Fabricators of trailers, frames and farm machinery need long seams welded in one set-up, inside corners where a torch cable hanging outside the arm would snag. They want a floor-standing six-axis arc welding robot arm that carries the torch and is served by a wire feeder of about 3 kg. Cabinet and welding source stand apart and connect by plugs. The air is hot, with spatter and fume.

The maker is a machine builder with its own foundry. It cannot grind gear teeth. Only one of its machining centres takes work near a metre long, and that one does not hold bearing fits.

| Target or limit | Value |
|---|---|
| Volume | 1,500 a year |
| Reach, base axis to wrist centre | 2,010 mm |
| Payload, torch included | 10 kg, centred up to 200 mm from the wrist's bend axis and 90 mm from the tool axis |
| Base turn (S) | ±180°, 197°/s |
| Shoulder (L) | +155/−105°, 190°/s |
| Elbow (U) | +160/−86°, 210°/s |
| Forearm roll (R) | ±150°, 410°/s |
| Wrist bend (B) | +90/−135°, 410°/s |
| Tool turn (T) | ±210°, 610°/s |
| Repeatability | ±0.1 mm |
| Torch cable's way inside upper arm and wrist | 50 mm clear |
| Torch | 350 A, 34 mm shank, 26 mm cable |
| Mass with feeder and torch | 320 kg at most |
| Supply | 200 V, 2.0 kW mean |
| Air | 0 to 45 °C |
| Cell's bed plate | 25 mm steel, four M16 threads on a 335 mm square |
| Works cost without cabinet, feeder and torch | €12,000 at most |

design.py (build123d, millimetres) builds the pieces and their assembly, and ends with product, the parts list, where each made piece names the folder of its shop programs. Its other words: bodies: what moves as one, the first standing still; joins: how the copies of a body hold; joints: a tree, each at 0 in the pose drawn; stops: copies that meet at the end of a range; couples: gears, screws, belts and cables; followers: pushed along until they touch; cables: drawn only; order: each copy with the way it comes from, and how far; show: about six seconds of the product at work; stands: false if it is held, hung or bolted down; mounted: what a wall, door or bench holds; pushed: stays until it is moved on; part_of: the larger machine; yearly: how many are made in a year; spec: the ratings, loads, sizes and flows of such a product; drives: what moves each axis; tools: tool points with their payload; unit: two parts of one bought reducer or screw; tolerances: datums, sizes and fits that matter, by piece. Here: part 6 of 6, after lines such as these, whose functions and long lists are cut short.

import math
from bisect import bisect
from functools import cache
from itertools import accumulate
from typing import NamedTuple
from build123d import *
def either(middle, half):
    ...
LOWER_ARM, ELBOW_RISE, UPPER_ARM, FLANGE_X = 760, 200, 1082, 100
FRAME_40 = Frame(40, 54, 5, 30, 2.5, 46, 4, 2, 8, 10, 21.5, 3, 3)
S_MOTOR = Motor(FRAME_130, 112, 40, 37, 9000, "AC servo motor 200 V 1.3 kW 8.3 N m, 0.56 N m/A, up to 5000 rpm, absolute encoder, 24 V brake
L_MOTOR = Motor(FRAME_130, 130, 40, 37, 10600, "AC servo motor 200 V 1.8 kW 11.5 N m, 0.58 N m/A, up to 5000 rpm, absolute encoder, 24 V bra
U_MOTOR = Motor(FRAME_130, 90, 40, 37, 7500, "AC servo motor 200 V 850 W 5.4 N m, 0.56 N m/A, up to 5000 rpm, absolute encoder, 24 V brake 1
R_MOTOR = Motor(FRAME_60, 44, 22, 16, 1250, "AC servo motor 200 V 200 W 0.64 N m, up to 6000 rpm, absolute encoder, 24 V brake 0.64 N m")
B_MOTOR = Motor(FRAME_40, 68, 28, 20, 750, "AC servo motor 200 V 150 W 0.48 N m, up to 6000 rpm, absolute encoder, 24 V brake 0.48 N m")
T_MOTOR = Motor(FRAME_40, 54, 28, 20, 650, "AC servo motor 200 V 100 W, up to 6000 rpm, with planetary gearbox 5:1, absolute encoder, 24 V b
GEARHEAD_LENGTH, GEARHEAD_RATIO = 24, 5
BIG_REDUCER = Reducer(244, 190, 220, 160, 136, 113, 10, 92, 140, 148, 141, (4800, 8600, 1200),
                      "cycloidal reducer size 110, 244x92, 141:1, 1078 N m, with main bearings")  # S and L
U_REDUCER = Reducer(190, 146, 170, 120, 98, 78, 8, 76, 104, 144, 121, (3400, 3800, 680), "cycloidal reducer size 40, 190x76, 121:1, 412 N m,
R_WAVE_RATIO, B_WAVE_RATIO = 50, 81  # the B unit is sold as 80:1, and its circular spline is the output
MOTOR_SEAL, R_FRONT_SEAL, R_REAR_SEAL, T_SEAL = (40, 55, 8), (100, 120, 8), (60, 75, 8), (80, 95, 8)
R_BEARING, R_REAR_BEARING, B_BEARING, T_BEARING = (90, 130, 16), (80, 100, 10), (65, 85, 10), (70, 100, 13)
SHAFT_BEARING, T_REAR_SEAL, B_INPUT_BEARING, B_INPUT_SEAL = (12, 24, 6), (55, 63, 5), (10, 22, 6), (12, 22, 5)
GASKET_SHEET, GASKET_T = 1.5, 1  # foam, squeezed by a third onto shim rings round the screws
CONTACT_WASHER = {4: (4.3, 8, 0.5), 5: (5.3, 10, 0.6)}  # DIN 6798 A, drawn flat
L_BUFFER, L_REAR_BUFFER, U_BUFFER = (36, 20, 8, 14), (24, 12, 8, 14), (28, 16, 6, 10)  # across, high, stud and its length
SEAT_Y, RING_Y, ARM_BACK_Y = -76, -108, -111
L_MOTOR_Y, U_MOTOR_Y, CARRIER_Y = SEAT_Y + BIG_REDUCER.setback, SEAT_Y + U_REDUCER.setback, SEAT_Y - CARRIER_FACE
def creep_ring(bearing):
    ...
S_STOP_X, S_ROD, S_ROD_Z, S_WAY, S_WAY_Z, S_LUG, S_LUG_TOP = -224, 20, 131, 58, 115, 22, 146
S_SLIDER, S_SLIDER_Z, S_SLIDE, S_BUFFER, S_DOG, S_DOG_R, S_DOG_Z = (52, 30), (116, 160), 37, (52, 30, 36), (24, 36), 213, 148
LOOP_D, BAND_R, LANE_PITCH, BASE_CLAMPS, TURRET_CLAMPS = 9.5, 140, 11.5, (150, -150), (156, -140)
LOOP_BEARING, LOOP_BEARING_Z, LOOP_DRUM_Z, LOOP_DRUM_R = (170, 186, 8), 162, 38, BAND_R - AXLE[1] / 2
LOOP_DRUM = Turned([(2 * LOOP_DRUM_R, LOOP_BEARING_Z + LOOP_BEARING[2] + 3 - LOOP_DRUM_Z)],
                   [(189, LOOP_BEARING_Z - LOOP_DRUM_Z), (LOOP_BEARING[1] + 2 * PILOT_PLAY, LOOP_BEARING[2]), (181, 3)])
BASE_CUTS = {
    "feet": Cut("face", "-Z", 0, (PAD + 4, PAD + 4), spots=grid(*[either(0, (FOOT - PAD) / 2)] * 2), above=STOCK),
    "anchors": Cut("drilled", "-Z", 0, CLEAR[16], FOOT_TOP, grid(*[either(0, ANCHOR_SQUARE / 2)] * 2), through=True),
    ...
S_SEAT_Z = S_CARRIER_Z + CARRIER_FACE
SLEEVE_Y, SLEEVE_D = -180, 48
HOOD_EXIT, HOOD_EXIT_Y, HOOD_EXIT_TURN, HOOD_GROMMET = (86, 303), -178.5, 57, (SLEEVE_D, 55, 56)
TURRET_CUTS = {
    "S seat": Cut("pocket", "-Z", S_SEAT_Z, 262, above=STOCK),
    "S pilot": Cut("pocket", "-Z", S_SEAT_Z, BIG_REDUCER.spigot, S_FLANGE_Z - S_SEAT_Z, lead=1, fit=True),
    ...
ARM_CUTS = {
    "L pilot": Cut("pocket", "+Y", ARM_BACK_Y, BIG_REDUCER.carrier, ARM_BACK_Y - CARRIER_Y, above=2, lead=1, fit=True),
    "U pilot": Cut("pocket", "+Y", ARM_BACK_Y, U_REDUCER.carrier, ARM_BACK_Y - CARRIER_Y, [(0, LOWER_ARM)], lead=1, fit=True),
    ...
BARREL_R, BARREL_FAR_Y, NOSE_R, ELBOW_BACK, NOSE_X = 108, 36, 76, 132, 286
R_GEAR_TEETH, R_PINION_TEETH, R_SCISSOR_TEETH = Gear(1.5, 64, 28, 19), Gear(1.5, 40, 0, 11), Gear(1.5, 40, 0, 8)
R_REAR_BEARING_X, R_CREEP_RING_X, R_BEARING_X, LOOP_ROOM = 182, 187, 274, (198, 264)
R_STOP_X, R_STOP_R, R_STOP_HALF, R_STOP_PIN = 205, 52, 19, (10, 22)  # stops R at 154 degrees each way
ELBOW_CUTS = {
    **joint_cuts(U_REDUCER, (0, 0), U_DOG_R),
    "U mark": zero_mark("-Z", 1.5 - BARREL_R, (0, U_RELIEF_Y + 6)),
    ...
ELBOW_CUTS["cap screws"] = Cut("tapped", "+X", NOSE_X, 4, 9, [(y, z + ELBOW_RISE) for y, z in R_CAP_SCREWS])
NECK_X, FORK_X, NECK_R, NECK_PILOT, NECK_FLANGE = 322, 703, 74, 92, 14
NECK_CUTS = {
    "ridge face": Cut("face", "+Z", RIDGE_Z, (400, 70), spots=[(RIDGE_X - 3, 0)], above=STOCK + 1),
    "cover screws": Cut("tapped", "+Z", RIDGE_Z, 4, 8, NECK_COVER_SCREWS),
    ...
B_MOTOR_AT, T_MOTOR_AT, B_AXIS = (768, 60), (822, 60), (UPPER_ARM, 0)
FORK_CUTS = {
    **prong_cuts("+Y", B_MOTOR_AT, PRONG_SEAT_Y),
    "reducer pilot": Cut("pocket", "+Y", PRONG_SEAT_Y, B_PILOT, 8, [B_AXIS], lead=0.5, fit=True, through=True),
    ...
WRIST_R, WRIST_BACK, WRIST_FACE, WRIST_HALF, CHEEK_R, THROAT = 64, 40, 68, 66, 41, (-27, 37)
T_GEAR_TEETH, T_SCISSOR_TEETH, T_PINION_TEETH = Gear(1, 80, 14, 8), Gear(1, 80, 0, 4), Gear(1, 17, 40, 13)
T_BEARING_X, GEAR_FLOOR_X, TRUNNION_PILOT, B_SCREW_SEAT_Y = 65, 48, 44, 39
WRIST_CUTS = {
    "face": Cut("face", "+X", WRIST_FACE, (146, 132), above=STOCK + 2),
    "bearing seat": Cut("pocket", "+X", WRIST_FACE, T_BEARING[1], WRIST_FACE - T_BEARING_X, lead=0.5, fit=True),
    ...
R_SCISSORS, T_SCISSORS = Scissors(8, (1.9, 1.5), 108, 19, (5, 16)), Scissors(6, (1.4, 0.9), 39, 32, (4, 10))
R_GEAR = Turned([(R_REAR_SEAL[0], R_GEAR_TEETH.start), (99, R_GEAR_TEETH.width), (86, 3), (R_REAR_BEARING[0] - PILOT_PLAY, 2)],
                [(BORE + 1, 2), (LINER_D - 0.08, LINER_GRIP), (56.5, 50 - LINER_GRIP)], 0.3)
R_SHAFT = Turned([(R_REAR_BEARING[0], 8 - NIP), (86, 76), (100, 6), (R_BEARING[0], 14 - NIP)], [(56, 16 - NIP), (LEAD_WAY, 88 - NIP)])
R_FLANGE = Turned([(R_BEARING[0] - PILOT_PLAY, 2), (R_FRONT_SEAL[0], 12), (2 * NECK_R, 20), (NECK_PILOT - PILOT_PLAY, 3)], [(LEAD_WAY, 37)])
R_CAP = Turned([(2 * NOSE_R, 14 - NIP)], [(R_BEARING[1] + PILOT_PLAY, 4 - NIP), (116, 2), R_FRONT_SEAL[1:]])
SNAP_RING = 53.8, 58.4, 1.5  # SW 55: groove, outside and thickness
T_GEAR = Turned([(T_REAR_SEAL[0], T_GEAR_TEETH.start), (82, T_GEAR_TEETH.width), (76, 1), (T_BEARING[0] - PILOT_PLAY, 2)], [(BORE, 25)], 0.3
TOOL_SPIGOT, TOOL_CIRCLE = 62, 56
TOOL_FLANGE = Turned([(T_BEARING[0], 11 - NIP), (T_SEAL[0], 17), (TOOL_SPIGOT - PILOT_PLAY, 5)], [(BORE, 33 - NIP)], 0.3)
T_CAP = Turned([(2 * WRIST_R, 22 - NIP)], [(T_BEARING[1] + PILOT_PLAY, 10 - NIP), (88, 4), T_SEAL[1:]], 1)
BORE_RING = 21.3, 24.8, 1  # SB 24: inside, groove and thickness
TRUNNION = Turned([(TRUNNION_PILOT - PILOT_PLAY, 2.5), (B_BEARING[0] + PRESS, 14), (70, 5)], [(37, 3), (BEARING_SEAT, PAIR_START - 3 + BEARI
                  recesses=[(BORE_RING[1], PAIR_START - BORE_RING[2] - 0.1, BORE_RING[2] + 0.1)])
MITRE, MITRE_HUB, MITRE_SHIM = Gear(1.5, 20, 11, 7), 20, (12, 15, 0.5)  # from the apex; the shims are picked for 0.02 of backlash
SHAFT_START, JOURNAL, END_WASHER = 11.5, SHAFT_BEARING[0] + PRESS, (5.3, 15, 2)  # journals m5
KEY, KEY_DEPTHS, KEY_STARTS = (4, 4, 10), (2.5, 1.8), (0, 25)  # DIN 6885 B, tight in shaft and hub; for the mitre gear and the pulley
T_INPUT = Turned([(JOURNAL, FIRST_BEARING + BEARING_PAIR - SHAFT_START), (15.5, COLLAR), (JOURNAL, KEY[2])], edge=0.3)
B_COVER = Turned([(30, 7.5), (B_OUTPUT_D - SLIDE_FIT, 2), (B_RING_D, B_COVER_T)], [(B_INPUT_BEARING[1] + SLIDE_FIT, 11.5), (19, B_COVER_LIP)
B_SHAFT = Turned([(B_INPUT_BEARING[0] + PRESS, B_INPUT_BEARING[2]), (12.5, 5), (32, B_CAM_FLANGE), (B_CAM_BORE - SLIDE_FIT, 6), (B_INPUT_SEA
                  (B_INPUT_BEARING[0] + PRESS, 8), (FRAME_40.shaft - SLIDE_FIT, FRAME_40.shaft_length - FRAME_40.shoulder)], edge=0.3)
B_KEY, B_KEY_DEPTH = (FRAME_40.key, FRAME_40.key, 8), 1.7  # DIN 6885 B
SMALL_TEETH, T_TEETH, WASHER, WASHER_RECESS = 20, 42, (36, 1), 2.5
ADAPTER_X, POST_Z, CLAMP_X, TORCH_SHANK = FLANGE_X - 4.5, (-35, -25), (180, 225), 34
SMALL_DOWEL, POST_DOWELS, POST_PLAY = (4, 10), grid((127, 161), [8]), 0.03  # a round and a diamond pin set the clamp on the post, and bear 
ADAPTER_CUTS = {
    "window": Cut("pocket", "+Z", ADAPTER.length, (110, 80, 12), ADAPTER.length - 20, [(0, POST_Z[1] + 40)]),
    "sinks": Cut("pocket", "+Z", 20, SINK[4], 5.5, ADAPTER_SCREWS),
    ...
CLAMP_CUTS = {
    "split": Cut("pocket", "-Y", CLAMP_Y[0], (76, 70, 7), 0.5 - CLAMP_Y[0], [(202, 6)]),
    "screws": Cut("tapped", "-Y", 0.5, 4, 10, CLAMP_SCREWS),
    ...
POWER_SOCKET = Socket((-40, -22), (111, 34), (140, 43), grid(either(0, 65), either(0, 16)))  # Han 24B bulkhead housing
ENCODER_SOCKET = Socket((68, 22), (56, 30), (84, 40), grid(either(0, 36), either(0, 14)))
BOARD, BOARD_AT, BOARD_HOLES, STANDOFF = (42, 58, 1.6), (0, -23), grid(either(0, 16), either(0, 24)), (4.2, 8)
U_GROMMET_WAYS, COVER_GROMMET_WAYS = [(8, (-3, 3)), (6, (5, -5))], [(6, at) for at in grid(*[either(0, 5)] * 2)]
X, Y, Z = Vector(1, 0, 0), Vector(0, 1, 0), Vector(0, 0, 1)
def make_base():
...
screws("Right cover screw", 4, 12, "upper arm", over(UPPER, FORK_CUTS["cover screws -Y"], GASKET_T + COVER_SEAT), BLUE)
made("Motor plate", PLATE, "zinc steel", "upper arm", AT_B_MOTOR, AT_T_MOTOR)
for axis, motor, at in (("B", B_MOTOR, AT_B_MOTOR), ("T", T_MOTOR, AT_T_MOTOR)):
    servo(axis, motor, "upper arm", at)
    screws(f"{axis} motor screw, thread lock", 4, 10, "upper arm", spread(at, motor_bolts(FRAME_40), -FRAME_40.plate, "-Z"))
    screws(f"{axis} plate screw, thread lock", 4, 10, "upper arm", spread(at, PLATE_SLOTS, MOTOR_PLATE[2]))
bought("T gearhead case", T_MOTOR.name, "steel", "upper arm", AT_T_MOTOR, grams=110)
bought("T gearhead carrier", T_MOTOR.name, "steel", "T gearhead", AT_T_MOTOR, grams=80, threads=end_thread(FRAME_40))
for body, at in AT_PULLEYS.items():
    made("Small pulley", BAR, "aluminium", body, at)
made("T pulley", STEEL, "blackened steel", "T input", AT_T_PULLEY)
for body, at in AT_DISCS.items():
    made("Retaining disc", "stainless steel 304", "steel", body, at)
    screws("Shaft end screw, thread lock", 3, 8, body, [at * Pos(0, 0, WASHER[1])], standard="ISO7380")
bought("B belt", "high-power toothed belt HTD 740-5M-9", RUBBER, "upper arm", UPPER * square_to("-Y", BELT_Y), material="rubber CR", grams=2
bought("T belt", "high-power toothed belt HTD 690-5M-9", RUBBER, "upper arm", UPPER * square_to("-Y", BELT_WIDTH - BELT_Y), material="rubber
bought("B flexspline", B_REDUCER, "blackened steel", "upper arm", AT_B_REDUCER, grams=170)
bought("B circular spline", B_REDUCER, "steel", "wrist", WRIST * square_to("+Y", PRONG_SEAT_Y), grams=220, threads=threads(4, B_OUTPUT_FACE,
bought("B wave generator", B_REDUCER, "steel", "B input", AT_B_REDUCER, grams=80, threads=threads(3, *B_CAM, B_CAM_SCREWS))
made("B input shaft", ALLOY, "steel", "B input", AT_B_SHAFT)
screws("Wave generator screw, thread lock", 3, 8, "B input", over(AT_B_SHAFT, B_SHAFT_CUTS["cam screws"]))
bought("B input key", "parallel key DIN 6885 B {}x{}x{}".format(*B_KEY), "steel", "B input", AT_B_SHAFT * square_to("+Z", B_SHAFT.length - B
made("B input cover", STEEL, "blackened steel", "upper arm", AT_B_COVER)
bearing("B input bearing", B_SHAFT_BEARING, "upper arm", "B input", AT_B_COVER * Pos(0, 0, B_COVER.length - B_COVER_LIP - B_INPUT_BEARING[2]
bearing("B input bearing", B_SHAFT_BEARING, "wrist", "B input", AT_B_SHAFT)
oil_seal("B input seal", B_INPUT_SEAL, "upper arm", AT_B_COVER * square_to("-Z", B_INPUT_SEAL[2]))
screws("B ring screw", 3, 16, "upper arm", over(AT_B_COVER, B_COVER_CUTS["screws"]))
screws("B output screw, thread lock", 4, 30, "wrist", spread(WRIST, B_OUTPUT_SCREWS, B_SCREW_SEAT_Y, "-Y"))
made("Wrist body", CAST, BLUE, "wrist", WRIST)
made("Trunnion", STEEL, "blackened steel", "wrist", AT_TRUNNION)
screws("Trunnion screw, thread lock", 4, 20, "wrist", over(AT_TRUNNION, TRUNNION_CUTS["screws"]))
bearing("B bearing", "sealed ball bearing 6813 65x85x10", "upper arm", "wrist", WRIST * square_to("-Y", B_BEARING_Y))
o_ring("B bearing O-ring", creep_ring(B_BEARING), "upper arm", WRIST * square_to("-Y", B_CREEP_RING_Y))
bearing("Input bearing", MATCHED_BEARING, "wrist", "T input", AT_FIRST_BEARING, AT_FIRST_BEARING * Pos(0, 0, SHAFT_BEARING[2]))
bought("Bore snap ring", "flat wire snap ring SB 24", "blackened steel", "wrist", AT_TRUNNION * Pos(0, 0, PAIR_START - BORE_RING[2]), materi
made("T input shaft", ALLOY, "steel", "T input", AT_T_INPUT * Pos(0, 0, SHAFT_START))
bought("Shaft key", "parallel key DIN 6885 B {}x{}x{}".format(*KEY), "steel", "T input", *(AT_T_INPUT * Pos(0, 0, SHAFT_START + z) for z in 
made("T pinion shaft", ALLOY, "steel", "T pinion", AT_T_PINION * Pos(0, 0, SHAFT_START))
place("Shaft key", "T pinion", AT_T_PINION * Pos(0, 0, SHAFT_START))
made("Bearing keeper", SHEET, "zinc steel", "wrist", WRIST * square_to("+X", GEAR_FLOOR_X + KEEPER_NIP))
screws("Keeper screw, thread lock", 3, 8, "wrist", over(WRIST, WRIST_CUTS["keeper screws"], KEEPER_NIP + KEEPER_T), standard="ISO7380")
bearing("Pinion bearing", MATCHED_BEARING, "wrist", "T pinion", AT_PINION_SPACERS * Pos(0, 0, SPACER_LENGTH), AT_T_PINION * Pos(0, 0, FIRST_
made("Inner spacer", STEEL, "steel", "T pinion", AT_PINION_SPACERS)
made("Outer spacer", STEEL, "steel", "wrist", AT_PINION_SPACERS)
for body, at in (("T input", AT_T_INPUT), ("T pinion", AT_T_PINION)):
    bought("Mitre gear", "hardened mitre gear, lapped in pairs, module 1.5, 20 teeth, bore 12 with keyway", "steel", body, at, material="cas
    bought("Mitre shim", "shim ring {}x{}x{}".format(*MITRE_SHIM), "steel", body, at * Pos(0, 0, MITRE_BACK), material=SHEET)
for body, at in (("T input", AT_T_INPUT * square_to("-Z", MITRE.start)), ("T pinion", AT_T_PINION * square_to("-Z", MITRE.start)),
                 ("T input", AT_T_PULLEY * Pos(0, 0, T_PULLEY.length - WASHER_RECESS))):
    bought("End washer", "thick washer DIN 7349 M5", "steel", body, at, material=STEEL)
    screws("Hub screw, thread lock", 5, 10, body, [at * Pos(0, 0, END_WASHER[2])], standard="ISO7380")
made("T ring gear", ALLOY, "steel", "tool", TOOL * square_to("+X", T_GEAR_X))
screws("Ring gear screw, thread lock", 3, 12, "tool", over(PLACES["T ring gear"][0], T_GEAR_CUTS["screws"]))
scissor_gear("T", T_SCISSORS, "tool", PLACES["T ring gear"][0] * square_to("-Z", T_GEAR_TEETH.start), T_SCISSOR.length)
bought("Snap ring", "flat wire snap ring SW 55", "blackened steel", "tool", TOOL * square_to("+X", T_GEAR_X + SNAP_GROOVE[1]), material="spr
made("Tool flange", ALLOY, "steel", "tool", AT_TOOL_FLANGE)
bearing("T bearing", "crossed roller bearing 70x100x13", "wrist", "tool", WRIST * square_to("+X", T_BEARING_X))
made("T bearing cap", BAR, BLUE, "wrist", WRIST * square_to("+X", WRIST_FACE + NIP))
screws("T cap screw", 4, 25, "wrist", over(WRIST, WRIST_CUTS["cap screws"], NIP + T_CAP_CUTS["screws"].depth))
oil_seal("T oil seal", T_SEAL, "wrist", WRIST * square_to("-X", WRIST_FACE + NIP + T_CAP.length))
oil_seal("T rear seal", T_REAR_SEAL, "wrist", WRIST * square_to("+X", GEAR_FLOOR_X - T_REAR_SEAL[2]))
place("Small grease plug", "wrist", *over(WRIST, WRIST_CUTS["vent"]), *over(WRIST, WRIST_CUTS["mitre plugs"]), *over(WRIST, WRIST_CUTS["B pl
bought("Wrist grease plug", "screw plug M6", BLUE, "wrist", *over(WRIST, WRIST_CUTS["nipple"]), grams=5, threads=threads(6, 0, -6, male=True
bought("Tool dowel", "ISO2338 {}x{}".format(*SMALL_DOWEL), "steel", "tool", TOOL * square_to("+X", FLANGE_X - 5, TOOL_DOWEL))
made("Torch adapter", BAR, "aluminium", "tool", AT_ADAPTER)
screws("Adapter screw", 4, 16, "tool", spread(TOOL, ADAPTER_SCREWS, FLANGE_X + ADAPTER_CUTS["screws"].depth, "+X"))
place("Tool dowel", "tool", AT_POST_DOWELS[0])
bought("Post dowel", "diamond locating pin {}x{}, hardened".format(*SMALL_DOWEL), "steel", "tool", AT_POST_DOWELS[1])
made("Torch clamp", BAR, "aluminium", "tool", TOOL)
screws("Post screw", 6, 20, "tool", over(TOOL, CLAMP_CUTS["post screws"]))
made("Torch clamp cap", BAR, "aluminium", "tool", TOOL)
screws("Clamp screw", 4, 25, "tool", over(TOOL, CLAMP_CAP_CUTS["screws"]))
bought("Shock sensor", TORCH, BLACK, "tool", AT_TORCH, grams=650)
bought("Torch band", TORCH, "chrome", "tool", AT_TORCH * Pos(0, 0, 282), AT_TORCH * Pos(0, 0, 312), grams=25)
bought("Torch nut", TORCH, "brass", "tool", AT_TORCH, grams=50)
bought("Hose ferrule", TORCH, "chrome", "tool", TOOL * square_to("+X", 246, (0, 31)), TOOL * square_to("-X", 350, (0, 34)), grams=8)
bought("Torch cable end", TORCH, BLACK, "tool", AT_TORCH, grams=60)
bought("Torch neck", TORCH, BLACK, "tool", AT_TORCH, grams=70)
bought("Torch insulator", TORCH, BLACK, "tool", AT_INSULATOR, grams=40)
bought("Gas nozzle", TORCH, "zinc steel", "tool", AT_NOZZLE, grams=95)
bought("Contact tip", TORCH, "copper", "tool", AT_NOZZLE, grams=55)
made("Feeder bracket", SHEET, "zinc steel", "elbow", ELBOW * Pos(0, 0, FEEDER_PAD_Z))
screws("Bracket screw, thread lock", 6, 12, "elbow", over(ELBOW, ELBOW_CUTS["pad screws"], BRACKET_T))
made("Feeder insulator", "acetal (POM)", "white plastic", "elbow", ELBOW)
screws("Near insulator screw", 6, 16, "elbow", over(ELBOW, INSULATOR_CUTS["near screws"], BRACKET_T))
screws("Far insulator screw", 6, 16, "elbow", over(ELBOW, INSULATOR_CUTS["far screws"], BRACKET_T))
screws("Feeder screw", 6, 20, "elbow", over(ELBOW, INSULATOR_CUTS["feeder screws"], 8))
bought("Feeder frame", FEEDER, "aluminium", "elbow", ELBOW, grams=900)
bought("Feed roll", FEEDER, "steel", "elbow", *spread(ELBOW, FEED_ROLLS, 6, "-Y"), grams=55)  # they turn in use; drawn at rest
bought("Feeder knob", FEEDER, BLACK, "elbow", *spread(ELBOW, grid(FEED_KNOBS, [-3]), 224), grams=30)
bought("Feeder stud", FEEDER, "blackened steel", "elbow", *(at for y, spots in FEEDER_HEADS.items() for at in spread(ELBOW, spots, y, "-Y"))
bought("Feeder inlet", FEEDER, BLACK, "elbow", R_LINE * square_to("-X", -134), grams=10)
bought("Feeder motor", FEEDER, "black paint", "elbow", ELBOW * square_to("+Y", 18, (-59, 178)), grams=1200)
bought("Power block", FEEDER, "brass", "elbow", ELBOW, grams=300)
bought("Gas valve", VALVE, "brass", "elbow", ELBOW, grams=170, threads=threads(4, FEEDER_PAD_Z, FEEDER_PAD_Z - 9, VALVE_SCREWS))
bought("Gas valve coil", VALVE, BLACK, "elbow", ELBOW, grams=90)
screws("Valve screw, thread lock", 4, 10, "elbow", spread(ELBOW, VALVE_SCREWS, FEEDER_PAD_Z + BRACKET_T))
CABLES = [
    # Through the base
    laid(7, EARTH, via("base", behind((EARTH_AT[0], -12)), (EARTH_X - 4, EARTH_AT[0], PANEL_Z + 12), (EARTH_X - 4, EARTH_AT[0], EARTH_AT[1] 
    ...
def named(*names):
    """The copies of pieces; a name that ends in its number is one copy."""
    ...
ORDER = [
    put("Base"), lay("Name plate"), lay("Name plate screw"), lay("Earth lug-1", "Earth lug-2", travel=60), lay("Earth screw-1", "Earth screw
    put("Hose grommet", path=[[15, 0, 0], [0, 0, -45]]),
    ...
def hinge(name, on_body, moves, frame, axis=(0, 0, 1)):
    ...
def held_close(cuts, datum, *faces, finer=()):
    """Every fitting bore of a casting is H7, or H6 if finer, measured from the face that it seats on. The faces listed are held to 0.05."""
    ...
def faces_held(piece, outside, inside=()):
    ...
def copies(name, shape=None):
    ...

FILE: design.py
if __name__ == "__main__":
    assembly = Compound(children=[
        *copies("Base", make_base()),  # Base
        *copies("Anchor washer", make_ring(17, 30, 3)),  # Anchor washer
        *copies("Anchor bolt"),  # Anchor bolt
        *copies("Name plate", make_name_plate()),  # Name plate
        *copies("Name plate screw"),  # Name plate screw
        *copies("S stop slider", make_s_stop_slider()),  # S stop slider
        *copies("S stop buffer", make_s_stop_buffer()),  # S stop buffer
        *copies("S stop bolt, thread lock"),  # S stop bolt, thread lock
        *copies("Earth lug", make_ring(6.5, 13, 1)),  # Earth lug
        *copies("Earth screw"),  # Earth screw
        *copies("Hose grommet", make_hose_grommet()),  # Hose grommet
        *copies("Drain fitting", make_hose_fitting()),  # Drain fitting
        *copies("Trough liner", make_trough_liner()),  # Trough liner
        *copies("Skirt seal", make_v_ring()),  # Skirt seal
        *copies("Loop drum", make_loop_drum()),  # Loop drum
        *copies("Loop bearing outer ring", make_bearing_ring(LOOP_BEARING, outer=True)),  # Loop bearing outer ring
        *copies("Loop bearing inner ring", make_bearing_ring(LOOP_BEARING, outer=False)),  # Loop bearing inner ring
        *copies("Roller axle, thread lock", make_shoulder_screw()),  # Roller axle, thread lock
        *copies("Cable sheave", make_sheave()),  # Cable sheave
        *copies("Band clamp", make_band_clamp()),  # Band clamp
        *copies("Band clamp screw, thread lock"),  # Band clamp screw, thread lock
        *copies("Connector plate", make_connector_plate()),  # Connector plate
        *copies("Panel gasket", make_panel_gasket()),  # Panel gasket
        *copies("Panel shim ring", make_ring(5, 10, GASKET_T)),  # Panel shim ring
        *copies("M5 contact washer", make_ring(*CONTACT_WASHER[5])),  # M5 contact washer
        *copies("Connector plate screw"),  # Connector plate screw
        *copies("Encoder socket", make_cabinet_socket(ENCODER_SOCKET)),  # Encoder socket
        *copies("Power socket", make_cabinet_socket(POWER_SOCKET)),  # Power socket
        *copies("User socket", make_port(20, LOOP_D)),  # User socket
        *copies("Welding socket", make_port(13, 21)),  # Welding socket
        *copies("Gas port", make_port(16.7, LOOP_D)),  # Gas port
        *copies("Grease port", make_port(5, 8)),  # Grease port
        *copies("Socket screw"),  # Socket screw
        *copies("Battery lid", make_battery_lid()),  # Battery lid
        *copies("Lid gasket", make_lid_gasket()),  # Lid gasket
        *copies("Lid shim ring", make_ring(4, 8, GASKET_T)),  # Lid shim ring
        *copies("Battery lid screw"),  # Battery lid screw
        *copies("Standoff", make_ring(3, *STANDOFF)),  # Standoff
        *copies("Battery board", make_battery_board()),  # Battery board
        *copies("Encoder battery", make_battery()),  # Encoder battery
        *copies("Board screw"),  # Board screw
        *copies("Turret", make_turret()),  # Turret
        *copies("S motor flange", make_s_motor_flange()),  # S motor flange
        *copies("S flange screw"),  # S flange screw
        *copies("Duct cover", make_duct_cover()),  # Duct cover
        *copies("Duct gasket", make_duct_gasket()),  # Duct gasket
        *copies("Duct shim ring", make_ring(5, 10, GASKET_T)),  # Duct shim ring
        *copies("Duct cover screw"),  # Duct cover screw
        *copies("Band hanger", make_band_hanger()),  # Band hanger
        *copies("Hanger screw, thread lock"),  # Hanger screw, thread lock
        *copies("Cable entry", make_cable_entry()),  # Cable entry
        *copies("Cable entry screw"),  # Cable entry screw
        *copies("Arm plug block", make_arm_plug_block()),  # Arm plug block
        *copies("Arm plug screw"),  # Arm plug screw
        *copies("Weld terminal box", make_weld_terminal_box()),  # Weld terminal box

        *copies("Weld gland", make_weld_gland()),  # Weld gland
        *copies("Terminal box screw"),  # Terminal box screw
        *copies("Cable saddle", make_cable_saddle()),  # Cable saddle
        *copies("Turret saddle screw"),  # Turret saddle screw
        *copies("Saddle nut", make_clinch_nut(6)),  # Saddle nut
        *copies("Terminal box nut", make_clinch_nut(4)),  # Terminal box nut
        *copies("Zero tag", make_zero_tag()),  # Zero tag
        *copies("Tag screw"),  # Tag screw
        *copies("Spare hole screw"),  # Spare hole screw
        *copies("L stop buffer", make_buffer(*L_BUFFER)),  # L stop buffer
        *copies("L rear buffer", make_buffer(*L_REAR_BUFFER)),  # L rear buffer
        *copies("Buffer shim ring", make_ring(8, 14, GASKET_T)),  # Buffer shim ring
        *copies("S grease plug", make_plug(8, 22, 5)),  # S grease plug
        *copies("Vent plug", make_plug(6, 10, 4)),  # Vent plug
        *copies("Grease plug", make_plug(8, 17, 6)),  # Grease plug
        *copies("S motor stator", make_stator(S_MOTOR)),  # S motor stator
        *copies("S motor rotor", make_rotor(S_MOTOR)),  # S motor rotor
        *copies("S brake", make_brake(S_MOTOR)),  # S brake
        *copies("S encoder", make_encoder(S_MOTOR)),  # S encoder
        *copies("S reducer case", make_reducer_case(BIG_REDUCER)),  # S reducer case
        *copies("S reducer carrier", make_reducer_carrier(BIG_REDUCER)),  # S reducer carrier
        *copies("S cycloid disc", make_cycloid_disc(BIG_REDUCER)),  # S cycloid disc
        *copies("S main bearing", make_main_bearing(BIG_REDUCER)),  # S main bearing
        *copies("S input gear", make_input_gear()),  # S input gear
        *copies("S input gear screw, thread lock"),  # S input gear screw, thread lock
        *copies("S case bolt"),  # S case bolt
        *copies("S motor bolt"),  # S motor bolt
        *copies("S oil seal", make_oil_seal(MOTOR_SEAL)),  # S oil seal
        *copies("S case O-ring", make_o_ring(BIG_REDUCER.case_ring)),  # S case O-ring
        *copies("S carrier O-ring", make_o_ring(BIG_REDUCER.face_ring)),  # S carrier O-ring
        *copies("S dowel", make_reducer_pin()),  # S dowel
        *copies("L motor stator", make_stator(L_MOTOR)),  # L motor stator
        *copies("L motor rotor", make_rotor(L_MOTOR)),  # L motor rotor
        *copies("L brake", make_brake(L_MOTOR)),  # L brake
        *copies("L encoder", make_encoder(L_MOTOR)),  # L encoder
        *copies("L reducer case", make_reducer_case(BIG_REDUCER)),  # L reducer case
        *copies("L reducer carrier", make_reducer_carrier(BIG_REDUCER)),  # L reducer carrier
        *copies("L cycloid disc", make_cycloid_disc(BIG_REDUCER)),  # L cycloid disc
        *copies("L main bearing", make_main_bearing(BIG_REDUCER)),  # L main bearing
        *copies("L input gear", make_input_gear()),  # L input gear
        *copies("L input gear screw, thread lock"),  # L input gear screw, thread lock
        *copies("L case bolt"),  # L case bolt
        *copies("L motor bolt"),  # L motor bolt
        *copies("L oil seal", make_oil_seal(MOTOR_SEAL)),  # L oil seal
        *copies("L case O-ring", make_o_ring(BIG_REDUCER.case_ring)),  # L case O-ring
        *copies("L carrier O-ring", make_o_ring(BIG_REDUCER.face_ring)),  # L carrier O-ring
        *copies("L dowel", make_reducer_pin()),  # L dowel
        *copies("U motor stator", make_stator(U_MOTOR)),  # U motor stator
        *copies("U motor rotor", make_rotor(U_MOTOR)),  # U motor rotor
        *copies("U brake", make_brake(U_MOTOR)),  # U brake
        *copies("U encoder", make_encoder(U_MOTOR)),  # U encoder
        *copies("U reducer case", make_reducer_case(U_REDUCER)),  # U reducer case
        *copies("U reducer carrier", make_reducer_carrier(U_REDUCER)),  # U reducer carrier
        *copies("U cycloid disc", make_cycloid_disc(U_REDUCER)),  # U cycloid disc
        *copies("U main bearing", make_main_bearing(U_REDUCER)),  # U main bearing
        *copies("U input gear", make_input_gear()),  # U input gear
        *copies("U input gear screw, thread lock"),  # U input gear screw, thread lock
        *copies("U case bolt"),  # U case bolt
        *copies("U motor bolt"),  # U motor bolt
        *copies("U oil seal", make_oil_seal(MOTOR_SEAL)),  # U oil seal
        *copies("U case O-ring", make_o_ring(U_REDUCER.case_ring)),  # U case O-ring
        *copies("U carrier O-ring", make_o_ring(U_REDUCER.face_ring)),  # U carrier O-ring
        *copies("U dowel", make_reducer_pin()),  # U dowel
        *copies("S carrier bolt"),  # S carrier bolt
        *copies("Lower arm", make_lower_arm()),  # Lower arm
        *copies("L carrier bolt"),  # L carrier bolt
        *copies("U carrier bolt"),  # U carrier bolt
        *copies("Sling hole screw"),  # Sling hole screw
        *copies("Grease tag", make_grease_tag()),  # Grease tag
        *copies("Core plug", make_core_plug()),  # Core plug
        *copies("Arm saddle screw"),  # Arm saddle screw
        *copies("Harness clamp", make_harness_clamp()),  # Harness clamp
        *copies("Harness clamp screw, thread lock"),  # Harness clamp screw, thread lock
        *copies("Hood grommet", make_ring(*HOOD_GROMMET)),  # Hood grommet
        *copies("U stop buffer", make_buffer(*U_BUFFER)),  # U stop buffer
        *copies("Elbow housing", make_elbow_housing()),  # Elbow housing
        *copies("Elbow cover", make_elbow_cover()),  # Elbow cover
        *copies("Elbow gasket", make_elbow_gasket()),  # Elbow gasket
        *copies("Elbow shim ring", make_ring(5, 10, GASKET_T)),  # Elbow shim ring
        *copies("Elbow cover screw"),  # Elbow cover screw
        *copies("Elbow plug block", make_elbow_plug_block()),  # Elbow plug block
        *copies("Elbow plug screw"),  # Elbow plug screw
        *copies("U lead grommet", make_grommet(U_GROMMET_WAYS)),  # U lead grommet
        *copies("Cover grommet", make_grommet(COVER_GROMMET_WAYS)),  # Cover grommet
        *copies("Sleeve grommet", make_ring(SLEEVE_D, SLEEVE_D + 3, 22)),  # Sleeve grommet
        *copies("Small grease plug", make_plug(6, 10, 4)),  # Small grease plug
        *copies("R motor stator", make_stator(R_MOTOR)),  # R motor stator
        *copies("R motor rotor", make_rotor(R_MOTOR)),  # R motor rotor
        *copies("R brake", make_brake(R_MOTOR)),  # R brake
        *copies("R encoder", make_encoder(R_MOTOR)),  # R encoder
        *copies("R plug cap", make_dowel(16, 2.5)),  # R plug cap
        *copies("R gearbox case", make_r_gearbox_case()),  # R gearbox case
        *copies("R flexspline", make_r_flexspline()),  # R flexspline
        *copies("R wave generator", make_r_wave_generator()),  # R wave generator
        *copies("R motor screw"),  # R motor screw
        *copies("R gearbox screw"),  # R gearbox screw
        *copies("R pinion", make_r_pinion()),  # R pinion
        *copies("R scissor gear", make_r_scissor_gear()),  # R scissor gear
        *copies("R scissor pin", make_dowel(*R_SCISSORS.pin)),  # R scissor pin
        *copies("R scissor spring", make_die_spring(R_SCISSORS)),  # R scissor spring
        *copies("R hub plate", make_r_hub_plate()),  # R hub plate
        *copies("R pinion screw, thread lock"),  # R pinion screw, thread lock
        *copies("R gear", make_r_gear()),  # R gear
        *copies("R shaft", make_r_shaft()),  # R shaft
        *copies("R stop pin", make_dowel(*R_STOP_PIN)),  # R stop pin
        *copies("Lead spool", make_lead_spool()),  # Lead spool
        *copies("Slide band", make_slide_band()),  # Slide band
        *copies("Lead clip", make_lead_clip()),  # Lead clip
        *copies("Lead clip screw, thread lock"),  # Lead clip screw, thread lock
        *copies("R gear screw, thread lock"),  # R gear screw, thread lock
        *copies("R bearing outer ring", make_bearing_ring(R_BEARING, outer=True)),  # R bearing outer ring
        *copies("R bearing inner ring", make_bearing_ring(R_BEARING, outer=False)),  # R bearing inner ring
        *copies("R rear bearing outer ring", make_bearing_ring(R_REAR_BEARING, outer=True)),  # R rear bearing outer ring
        *copies("R rear bearing inner ring", make_bearing_ring(R_REAR_BEARING, outer=False)),  # R rear bearing inner ring
        *copies("R bearing O-ring", make_o_ring(creep_ring(R_REAR_BEARING))),  # R bearing O-ring
        *copies("R bearing cap", make_r_bearing_cap()),  # R bearing cap
        *copies("R cap screw"),  # R cap screw
        *copies("R front seal", make_oil_seal(R_FRONT_SEAL)),  # R front seal
        *copies("R rear seal", make_oil_seal(R_REAR_SEAL)),  # R rear seal
        *copies("R flange", make_r_flange()),  # R flange
        *copies("R flange screw"),  # R flange screw
        *copies("Neck", make_neck()),  # Neck
        *copies("Neck rear bolt"),  # Neck rear bolt
        *copies("Neck front bolt"),  # Neck front bolt
        *copies("Neck cover", make_neck_cover()),  # Neck cover
        *copies("Neck gasket", make_neck_gasket()),  # Neck gasket
        *copies("Neck shim ring", make_ring(4, 8, GASKET_T)),  # Neck shim ring
        *copies("Wrist plug block", make_wrist_plug_block()),  # Wrist plug block
        *copies("Wrist plug screw"),  # Wrist plug screw
        *copies("M4 contact washer", make_ring(*CONTACT_WASHER[4])),  # M4 contact washer
        *copies("Neck cover screw"),  # Neck cover screw
        *copies("Bore liner", make_bore_liner()),  # Bore liner
        *copies("Fork", make_fork()),  # Fork
        *copies("Left fork cover", make_left_fork_cover()),  # Left fork cover
        *copies("Right fork cover", make_right_fork_cover()),  # Right fork cover
        *copies("Fork gasket", make_fork_gasket()),  # Fork gasket
        *copies("Fork shim ring", make_ring(4, 8, GASKET_T)),  # Fork shim ring
        *copies("Left cover screw"),  # Left cover screw
        *copies("Right cover screw"),  # Right cover screw
        *copies("Motor plate", make_motor_plate()),  # Motor plate
        *copies("B motor stator", make_stator(B_MOTOR)),  # B motor stator
        *copies("B motor rotor", make_rotor(B_MOTOR)),  # B motor rotor
        *copies("B brake", make_brake(B_MOTOR)),  # B brake
        *copies("B encoder", make_encoder(B_MOTOR)),  # B encoder
        *copies("B motor screw, thread lock"),  # B motor screw, thread lock
        *copies("B plate screw, thread lock"),  # B plate screw, thread lock
        *copies("T motor stator", make_stator(T_MOTOR)),  # T motor stator
        *copies("T motor rotor", make_rotor(T_MOTOR)),  # T motor rotor
        *copies("T brake", make_brake(T_MOTOR)),  # T brake
        *copies("T encoder", make_encoder(T_MOTOR)),  # T encoder
        *copies("T motor screw, thread lock"),  # T motor screw, thread lock
        *copies("T plate screw, thread lock"),  # T plate screw, thread lock
        *copies("T gearhead case", make_gearhead_case()),  # T gearhead case
        *copies("T gearhead carrier", make_gearhead_carrier()),  # T gearhead carrier
        *copies("Small pulley", make_small_pulley()),  # Small pulley
        *copies("T pulley", make_t_pulley()),  # T pulley
        *copies("Retaining disc", make_retaining_disc()),  # Retaining disc
        *copies("Shaft end screw, thread lock"),  # Shaft end screw, thread lock
        *copies("B belt", make_belt(B_MOTOR_AT, SMALL_TEETH)),  # B belt
        *copies("T belt", make_belt(T_MOTOR_AT, T_TEETH)),  # T belt
        *copies("B circular spline", make_b_circular_spline()),  # B circular spline
        *copies("B flexspline", make_b_flexspline()),  # B flexspline
        *copies("B wave generator", make_b_wave_generator()),  # B wave generator
        *copies("B input shaft", make_b_input_shaft()),  # B input shaft
        *copies("Wave generator screw, thread lock"),  # Wave generator screw, thread lock
        *copies("B input key", make_key(B_KEY, FRAME_40.shaft / 2 - B_KEY_DEPTH)),  # B input key
        *copies("B input cover", make_b_input_cover()),  # B input cover
        *copies("B input bearing outer ring", make_bearing_ring(B_INPUT_BEARING, outer=True)),  # B input bearing outer ring
        *copies("B input bearing inner ring", make_bearing_ring(B_INPUT_BEARING, outer=False)),  # B input bearing inner ring
        *copies("B input seal", make_oil_seal(B_INPUT_SEAL)),  # B input seal
        *copies("B ring screw"),  # B ring screw
        *copies("B output screw, thread lock"),  # B output screw, thread lock
        *copies("Wrist body", make_wrist_body()),  # Wrist body
        *copies("Trunnion", make_trunnion()),  # Trunnion
        *copies("Trunnion screw, thread lock"),  # Trunnion screw, thread lock
        *copies("B bearing outer ring", make_bearing_ring(B_BEARING, outer=True)),  # B bearing outer ring
        *copies("B bearing inner ring", make_bearing_ring(B_BEARING, outer=False)),  # B bearing inner ring
        *copies("B bearing O-ring", make_o_ring(creep_ring(B_BEARING))),  # B bearing O-ring
        *copies("Input bearing outer ring", make_bearing_ring(SHAFT_BEARING, outer=True)),  # Input bearing outer ring
        *copies("Input bearing inner ring", make_bearing_ring(SHAFT_BEARING, outer=False)),  # Input bearing inner ring
        *copies("Bore snap ring", make_ring(*BORE_RING)),  # Bore snap ring
        *copies("T input shaft", make_t_input_shaft()),  # T input shaft
        *copies("Shaft key", make_key(KEY, SHAFT_BEARING[0] / 2 - KEY_DEPTHS[0])),  # Shaft key
        *copies("T pinion shaft", make_t_pinion_shaft()),  # T pinion shaft
        *copies("Bearing keeper", make_bearing_keeper()),  # Bearing keeper
        *copies("Keeper screw, thread lock"),  # Keeper screw, thread lock
        *copies("Pinion bearing outer ring", make_bearing_ring(SHAFT_BEARING, outer=True)),  # Pinion bearing outer ring
        *copies("Pinion bearing inner ring", make_bearing_ring(SHAFT_BEARING, outer=False)),  # Pinion bearing inner ring
        *copies("Inner spacer", make_inner_spacer()),  # Inner spacer
        *copies("Outer spacer", make_outer_spacer()),  # Outer spacer
        *copies("Mitre gear", make_mitre_gear()),  # Mitre gear
        *copies("Mitre shim", make_ring(*MITRE_SHIM)),  # Mitre shim
        *copies("End washer", make_ring(*END_WASHER)),  # End washer
        *copies("Hub screw, thread lock"),  # Hub screw, thread lock
        *copies("T ring gear", make_t_ring_gear()),  # T ring gear
        *copies("Ring gear screw, thread lock"),  # Ring gear screw, thread lock
        *copies("T scissor gear", make_t_scissor_gear()),  # T scissor gear
        *copies("T scissor pin", make_dowel(*T_SCISSORS.pin)),  # T scissor pin
        *copies("T scissor spring", make_die_spring(T_SCISSORS)),  # T scissor spring
        *copies("Snap ring", make_ring(*SNAP_RING)),  # Snap ring
        *copies("Tool flange", make_tool_flange()),  # Tool flange
        *copies("T bearing outer ring", make_bearing_ring(T_BEARING, outer=True)),  # T bearing outer ring
        *copies("T bearing inner ring", make_bearing_ring(T_BEARING, outer=False)),  # T bearing inner ring
        *copies("T bearing cap", make_t_bearing_cap()),  # T bearing cap
        *copies("T cap screw"),  # T cap screw
        *copies("T oil seal", make_oil_seal(T_SEAL)),  # T oil seal
        *copies("T rear seal", make_oil_seal(T_REAR_SEAL)),  # T rear seal
        *copies("Wrist grease plug", make_plug(6, 10, 9)),  # Wrist grease plug
        *copies("Tool dowel", make_dowel(*SMALL_DOWEL)),  # Tool dowel
        *copies("Torch adapter", make_torch_adapter()),  # Torch adapter
        *copies("Adapter screw"),  # Adapter screw
        *copies("Post dowel", make_diamond_pin(SMALL_DOWEL, SMALL_DOWEL[1] / 2)),  # Post dowel
        *copies("Torch clamp", make_torch_clamp()),  # Torch clamp
        *copies("Post screw"),  # Post screw
        *copies("Torch clamp cap", make_torch_clamp_cap()),  # Torch clamp cap
        *copies("Clamp screw"),  # Clamp screw
        *copies("Shock sensor", make_shock_sensor()),  # Shock sensor
        *copies("Torch band", make_ring(36, 46, 6)),  # Torch band
        *copies("Torch nut", make_torch_nut()),  # Torch nut
        *copies("Hose ferrule", make_hose_ferrule()),  # Hose ferrule
        *copies("Torch cable end", make_torch_cable_end()),  # Torch cable end
        *copies("Torch neck", make_torch_neck()),  # Torch neck
        *copies("Torch insulator", make_torch_insulator()),  # Torch insulator
        *copies("Gas nozzle", make_gas_nozzle()),  # Gas nozzle
        *copies("Contact tip", make_contact_tip()),  # Contact tip
        *copies("Feeder bracket", make_feeder_bracket()),  # Feeder bracket
        *copies("Bracket screw, thread lock"),  # Bracket screw, thread lock
        *copies("Feeder insulator", make_feeder_insulator()),  # Feeder insulator
        *copies("Near insulator screw"),  # Near insulator screw
        *copies("Far insulator screw"),  # Far insulator screw
        *copies("Feeder screw"),  # Feeder screw
        *copies("Feeder frame", make_feeder_frame()),  # Feeder frame
        *copies("Feed roll", make_feed_roll()),  # Feed roll
        *copies("Feeder knob", make_feeder_knob()),  # Feeder knob
        *copies("Feeder stud", make_feeder_stud()),  # Feeder stud
        *copies("Feeder inlet", make_feeder_inlet()),  # Feeder inlet
        *copies("Feeder motor", make_feeder_motor()),  # Feeder motor
        *copies("Power block", make_power_block()),  # Power block
        *copies("Gas valve", make_gas_valve()),  # Gas valve
        *copies("Gas valve coil", make_gas_valve_coil()),  # Gas valve coil
        *copies("Valve screw, thread lock"),  # Valve screw, thread lock
    ])

product = {
    "name": "Six-axis arc welding robot arm",
    "yearly": 1500,

    "pieces": PIECES,
    "bodies": BODIES,
    "joins": [
        *([copy, "Battery lid-1", "press"] for copy in named("Standoff")),  # self-clinching, as are the duct cover's nuts
        *([f"{piece}-1", f"{seat}-1", "press"] for piece, seat in (
            ("S oil seal", "S motor flange"), ("L oil seal", "Turret"), ("U oil seal", "Elbow housing"), ("R rear seal", "Elbow housing"),
            ("R front seal", "R bearing cap"), ("T oil seal", "T bearing cap"), ("T rear seal", "Wrist body"),
            ("B input seal", "B input cover"),
            ("U lead grommet", "Elbow housing"), ("Cover grommet", "Elbow cover"), ("Sleeve grommet", "Elbow cover"), ("Hood grommet", "Turret"), ("Skirt seal", "Base"),
            ("Hose grommet", "Base"), ("R stop pin", "R shaft"), ("Bore liner", "R gear"),
            ("B bearing inner ring", "Trunnion"), ("B bearing outer ring", "B bearing O-ring"), ("R rear bearing outer ring", "R bearing O-ring"))),
        *([copy, "B input shaft-1", "press"] for copy in named("B input bearing inner ring")),
        *([copy, "T pinion shaft-1", "press"] for copy in named("Pinion bearing inner ring")),
        *([copy, "Wrist body-1", "glue"] for copy in named("Pinion bearing outer ring")),  # retaining compound
        ["Loop bearing inner ring-1", "Base-1", "glue"], ["Loop bearing outer ring-1", "Loop drum-1", "glue"],  # retaining compound
        ["Slide band-1", "Elbow housing-1", "glue"],
        *([copy, f"{axis} scissor gear-1", "press"] for axis in "RT" for copy in named(f"{axis} scissor pin")),
        *([f"{axis} dowel-{k + 1}", f"{casting}-1", "press"] for axis, castings in
          (("S", ("Turret", "Base")), ("L", ("Turret", "Lower arm")), ("U", ("Elbow housing", "Lower arm"))) for k, casting in enumerate(castings)),
        *([copy, "Torch adapter-1", "press"] for copy in named("Tool dowel", "Post dowel")),
        *([copy, "Lower arm-1", "press"] for copy in named("Core plug")),
        *([copy, "S stop bolt, thread lock-1", "press"] for copy in named("S stop buffer")),
        *([copy, "Trunnion-1", "glue"] for copy in named("Input bearing outer ring")), ["B input bearing outer ring-1", "B input cover-1", "glue"],  # retaining compound
        *([copy, "T input shaft-1", "press"] for copy in named("Input bearing inner ring")),
        *([copy, "Duct cover-1", "press"] for copy in named("Saddle nut", "Terminal box nut")),
        ["Torch clamp-1", "Shock sensor-1", "clamp"], ["Torch clamp cap-1", "Shock sensor-1", "clamp"],
    ],
    # The ranges are the controller's. Past them, S meets its buffer at 181 each way, L at -108 and 158, U at -88 and 162, R its stop at 154; B and T have none
    "joints": [
        hinge("S", "base", "turret", TURRET * Pos(0, 0, S_SEAT_Z)),
        hinge("L", "turret", "lower arm", LOWER * Pos(0, SEAT_Y, 0), Y),
        hinge("U", "lower arm", "elbow", ELBOW * Pos(0, SEAT_Y, 0), -Y),
        hinge("R", "elbow", "upper arm", UPPER * Pos(R_BEARING_X, 0, 0), X),
        hinge("B", "upper arm", "wrist", WRIST, -Y),
        hinge("T", "wrist", "tool", TOOL * Pos(T_BEARING_X, 0, 0), X),
        *(hinge(f"{axis} rotor", joint[2], f"{axis} rotor", joint[6]) for axis, joint in MAIN.items()),
        hinge("R pinion", "elbow", "R pinion", AT_R_OUTPUT), hinge("R rotor", "elbow", "R rotor", AT_R_DRIVE),
        hinge("B input", "upper arm", "B input", AT_B_REDUCER), hinge("B rotor", "upper arm", "B rotor", AT_B_MOTOR),
        hinge("T pinion", "wrist", "T pinion", AT_T_PINION), hinge("T input", "wrist", "T input", AT_T_INPUT),
        hinge("T gearhead", "upper arm", "T gearhead", AT_T_MOTOR), hinge("T rotor", "upper arm", "T rotor", AT_T_MOTOR),
        hinge("loop shelf", "base", "loop shelf", LOOP * Pos(0, 0, LOOP_BEARING_Z)),
        {"name": "S stop", "type": "slide", "on": "base", "moves": "S stop", "at": point(BASE, S_STOP_X, 0, S_ROD_Z), "axis": [0, 1, 0], "range": [-S_SLIDE, S_SLIDE]},
    ],
    "stops": [{"joint": "S stop", "at": end, "between": ["S stop slider-1", buffer]} for end, buffer in zip(either(0, S_SLIDE), named("S stop buffer"))],
    "followers": [{"joint": "S stop", "between": ["S stop slider-1", "Turret-1"], "pushed": True}],
    "couples": [
        *({"follows": f"{axis} rotor", "drive": axis, "ratio": sign * MAIN[axis][1].ratio, "between": [f"{axis} input gear-1", f"{axis} reducer {part}-1"], "unit": True}
          for axis, sign, part in (("S", 1, "carrier"), ("L", -1, "carrier"), ("U", -1, "carrier"))),
        {"follows": "loop shelf", "drive": "S", "ratio": 0.5, "between": ["Cable sheave-1", "Band clamp-3"], "cable": True},
        {"follows": "R pinion", "drive": "R", "ratio": -R_GEAR_TEETH.teeth / R_PINION_TEETH.teeth, "between": ["R pinion-1", "R gear-1"]},
        {"follows": "R rotor", "drive": "R pinion", "ratio": -R_WAVE_RATIO, "between": ["R wave generator-1", "R flexspline-1"], "unit": True},
        {"follows": "B input", "drive": "B", "ratio": -B_WAVE_RATIO, "between": ["B wave generator-1", "B circular spline-1"], "unit": True},
        {"follows": "B rotor", "drive": "B input", "between": ["Small pulley-1", "Small pulley-3"], "belt": "B belt-1"},
        {"follows": "T pinion", "drive": "T", "ratio": -T_GEAR_TEETH.teeth / T_PINION_TEETH.teeth, "between": ["T pinion shaft-1", "T ring gear-1"]},
        {"follows": "T input", "drive": "T pinion", "ratio": -1, "between": ["Mitre gear-1", "Mitre gear-2"]},
        # A turn of B also turns the T pulley, and the controller makes that good; the couple leaves it out
        {"follows": "T gearhead", "drive": "T input", "between": ["Small pulley-2", "T pulley-1"], "belt": "T belt-1"},
        {"follows": "T rotor", "drive": "T gearhead", "ratio": GEARHEAD_RATIO, "between": ["T motor rotor-1", "T gearhead carrier-1"], "unit": True},
    ],
    # The lesser of the reducer's rating and motor torque x ratio x efficiency (0.8; strain wave 0.7); ratios 141, 141, 121, 80, 81 and 49.4
    "drives": [{"joint": axis, "by": [f"{axis} motor stator-1", f"{axis} motor rotor-1"], "rated": rated, "peak": peak, "speed": speed, "brake": True,
                **({"with": "B"} if axis == "T" else {})}
               for axis, rated, peak, speed in (("S", 935, 2600, 197), ("L", 1078, 2695, 190), ("U", 412, 1029, 210), ("R", 32, 68, 410), ("B", 24, 51, 410), ("T", 12, 30, 610))],
    "tools": [{"on": "Tool flange-1", "at": point(TOOL, FLANGE_X, 0, 0), "payload_kg": 10}],
    "cables": CABLES,
    "order": ORDER,
    "show": [{"move": {"S": -50, "L": 66, "U": -14, "R": 25, "B": 45, "T": -70}, "seconds": 1.5},
             {"move": {"S": -15, "L": 58, "U": -26, "R": 0, "B": 50, "T": 0}, "seconds": 1.2, "steady": True},
             {"move": {"S": 20, "L": 66, "U": -14, "R": -25, "B": 45, "T": 150}, "seconds": 1.8, "steady": True},
             {"move": {"S": 0, "L": 0, "U": 0, "R": 0, "B": 0, "T": 0}, "seconds": 1.5}],
    "stands": False,
    "mounted": named("Base"),
    "part_of": "arc welding cell",
    "tolerances": {
        "Base": held_close(BASE_CUTS, [130, 130, 0]),
        "Turret": held_close(TURRET_CUTS, [110, 0, S_SEAT_Z]),
        "Lower arm": held_close(ARM_CUTS, [68, CARRIER_Y, 0], [56, CARRIER_Y, LOWER_ARM]),
        "Elbow housing": held_close(ELBOW_CUTS, [85, SEAT_Y, 0], [NOSE_X, NOSE_R - 4, ELBOW_RISE], [R_BEARING_X, R_BEARING[1] / 2 - 3, ELBOW_RISE]),
        "Neck": held_close(NECK_CUTS, [NECK_X, 60, 0]),
        "Fork": held_close(FORK_CUTS, [FORK_X, 60, 0], finer=["bearing seat"]),
        "Wrist body": held_close(WRIST_CUTS, [WRIST_FACE, 0, 56], [T_BEARING_X, T_BEARING[1] / 2 - 3, 0]),
        "Loop drum": faces_held(LOOP_DRUM, [0], [2]),
        "R shaft": faces_held(R_SHAFT, (0, 1, 3, 4)),
        "R gear": faces_held(R_GEAR, (3, 4)),
        "R flange": faces_held(R_FLANGE, (1, 0)),
        "R bearing cap": faces_held(R_CAP, [0], [1]),
        "Trunnion": faces_held(TRUNNION, [1], [2]),
        "T input shaft": faces_held(T_INPUT, (1, 2)),
        "B input shaft": faces_held(B_SHAFT, (5, 3)),
        "B input cover": faces_held(B_COVER, [2], [1]),
        "Torch adapter": held_close(ADAPTER_CUTS, [0, -TOOL_CIRCLE / 2, 4.5]),
        "Torch clamp": held_close(CLAMP_CUTS, [145, -8, POST_Z[0]]),
        "T ring gear": faces_held(T_GEAR, (3, 4)),
        "Tool flange": faces_held(TOOL_FLANGE, (1, 0)),
        "T bearing cap": faces_held(T_CAP, [0], [1]),
    },
    "spec": {"grams": 286000, "volts": 200, "watts": 2000, "celsius": [0, 45]},
}
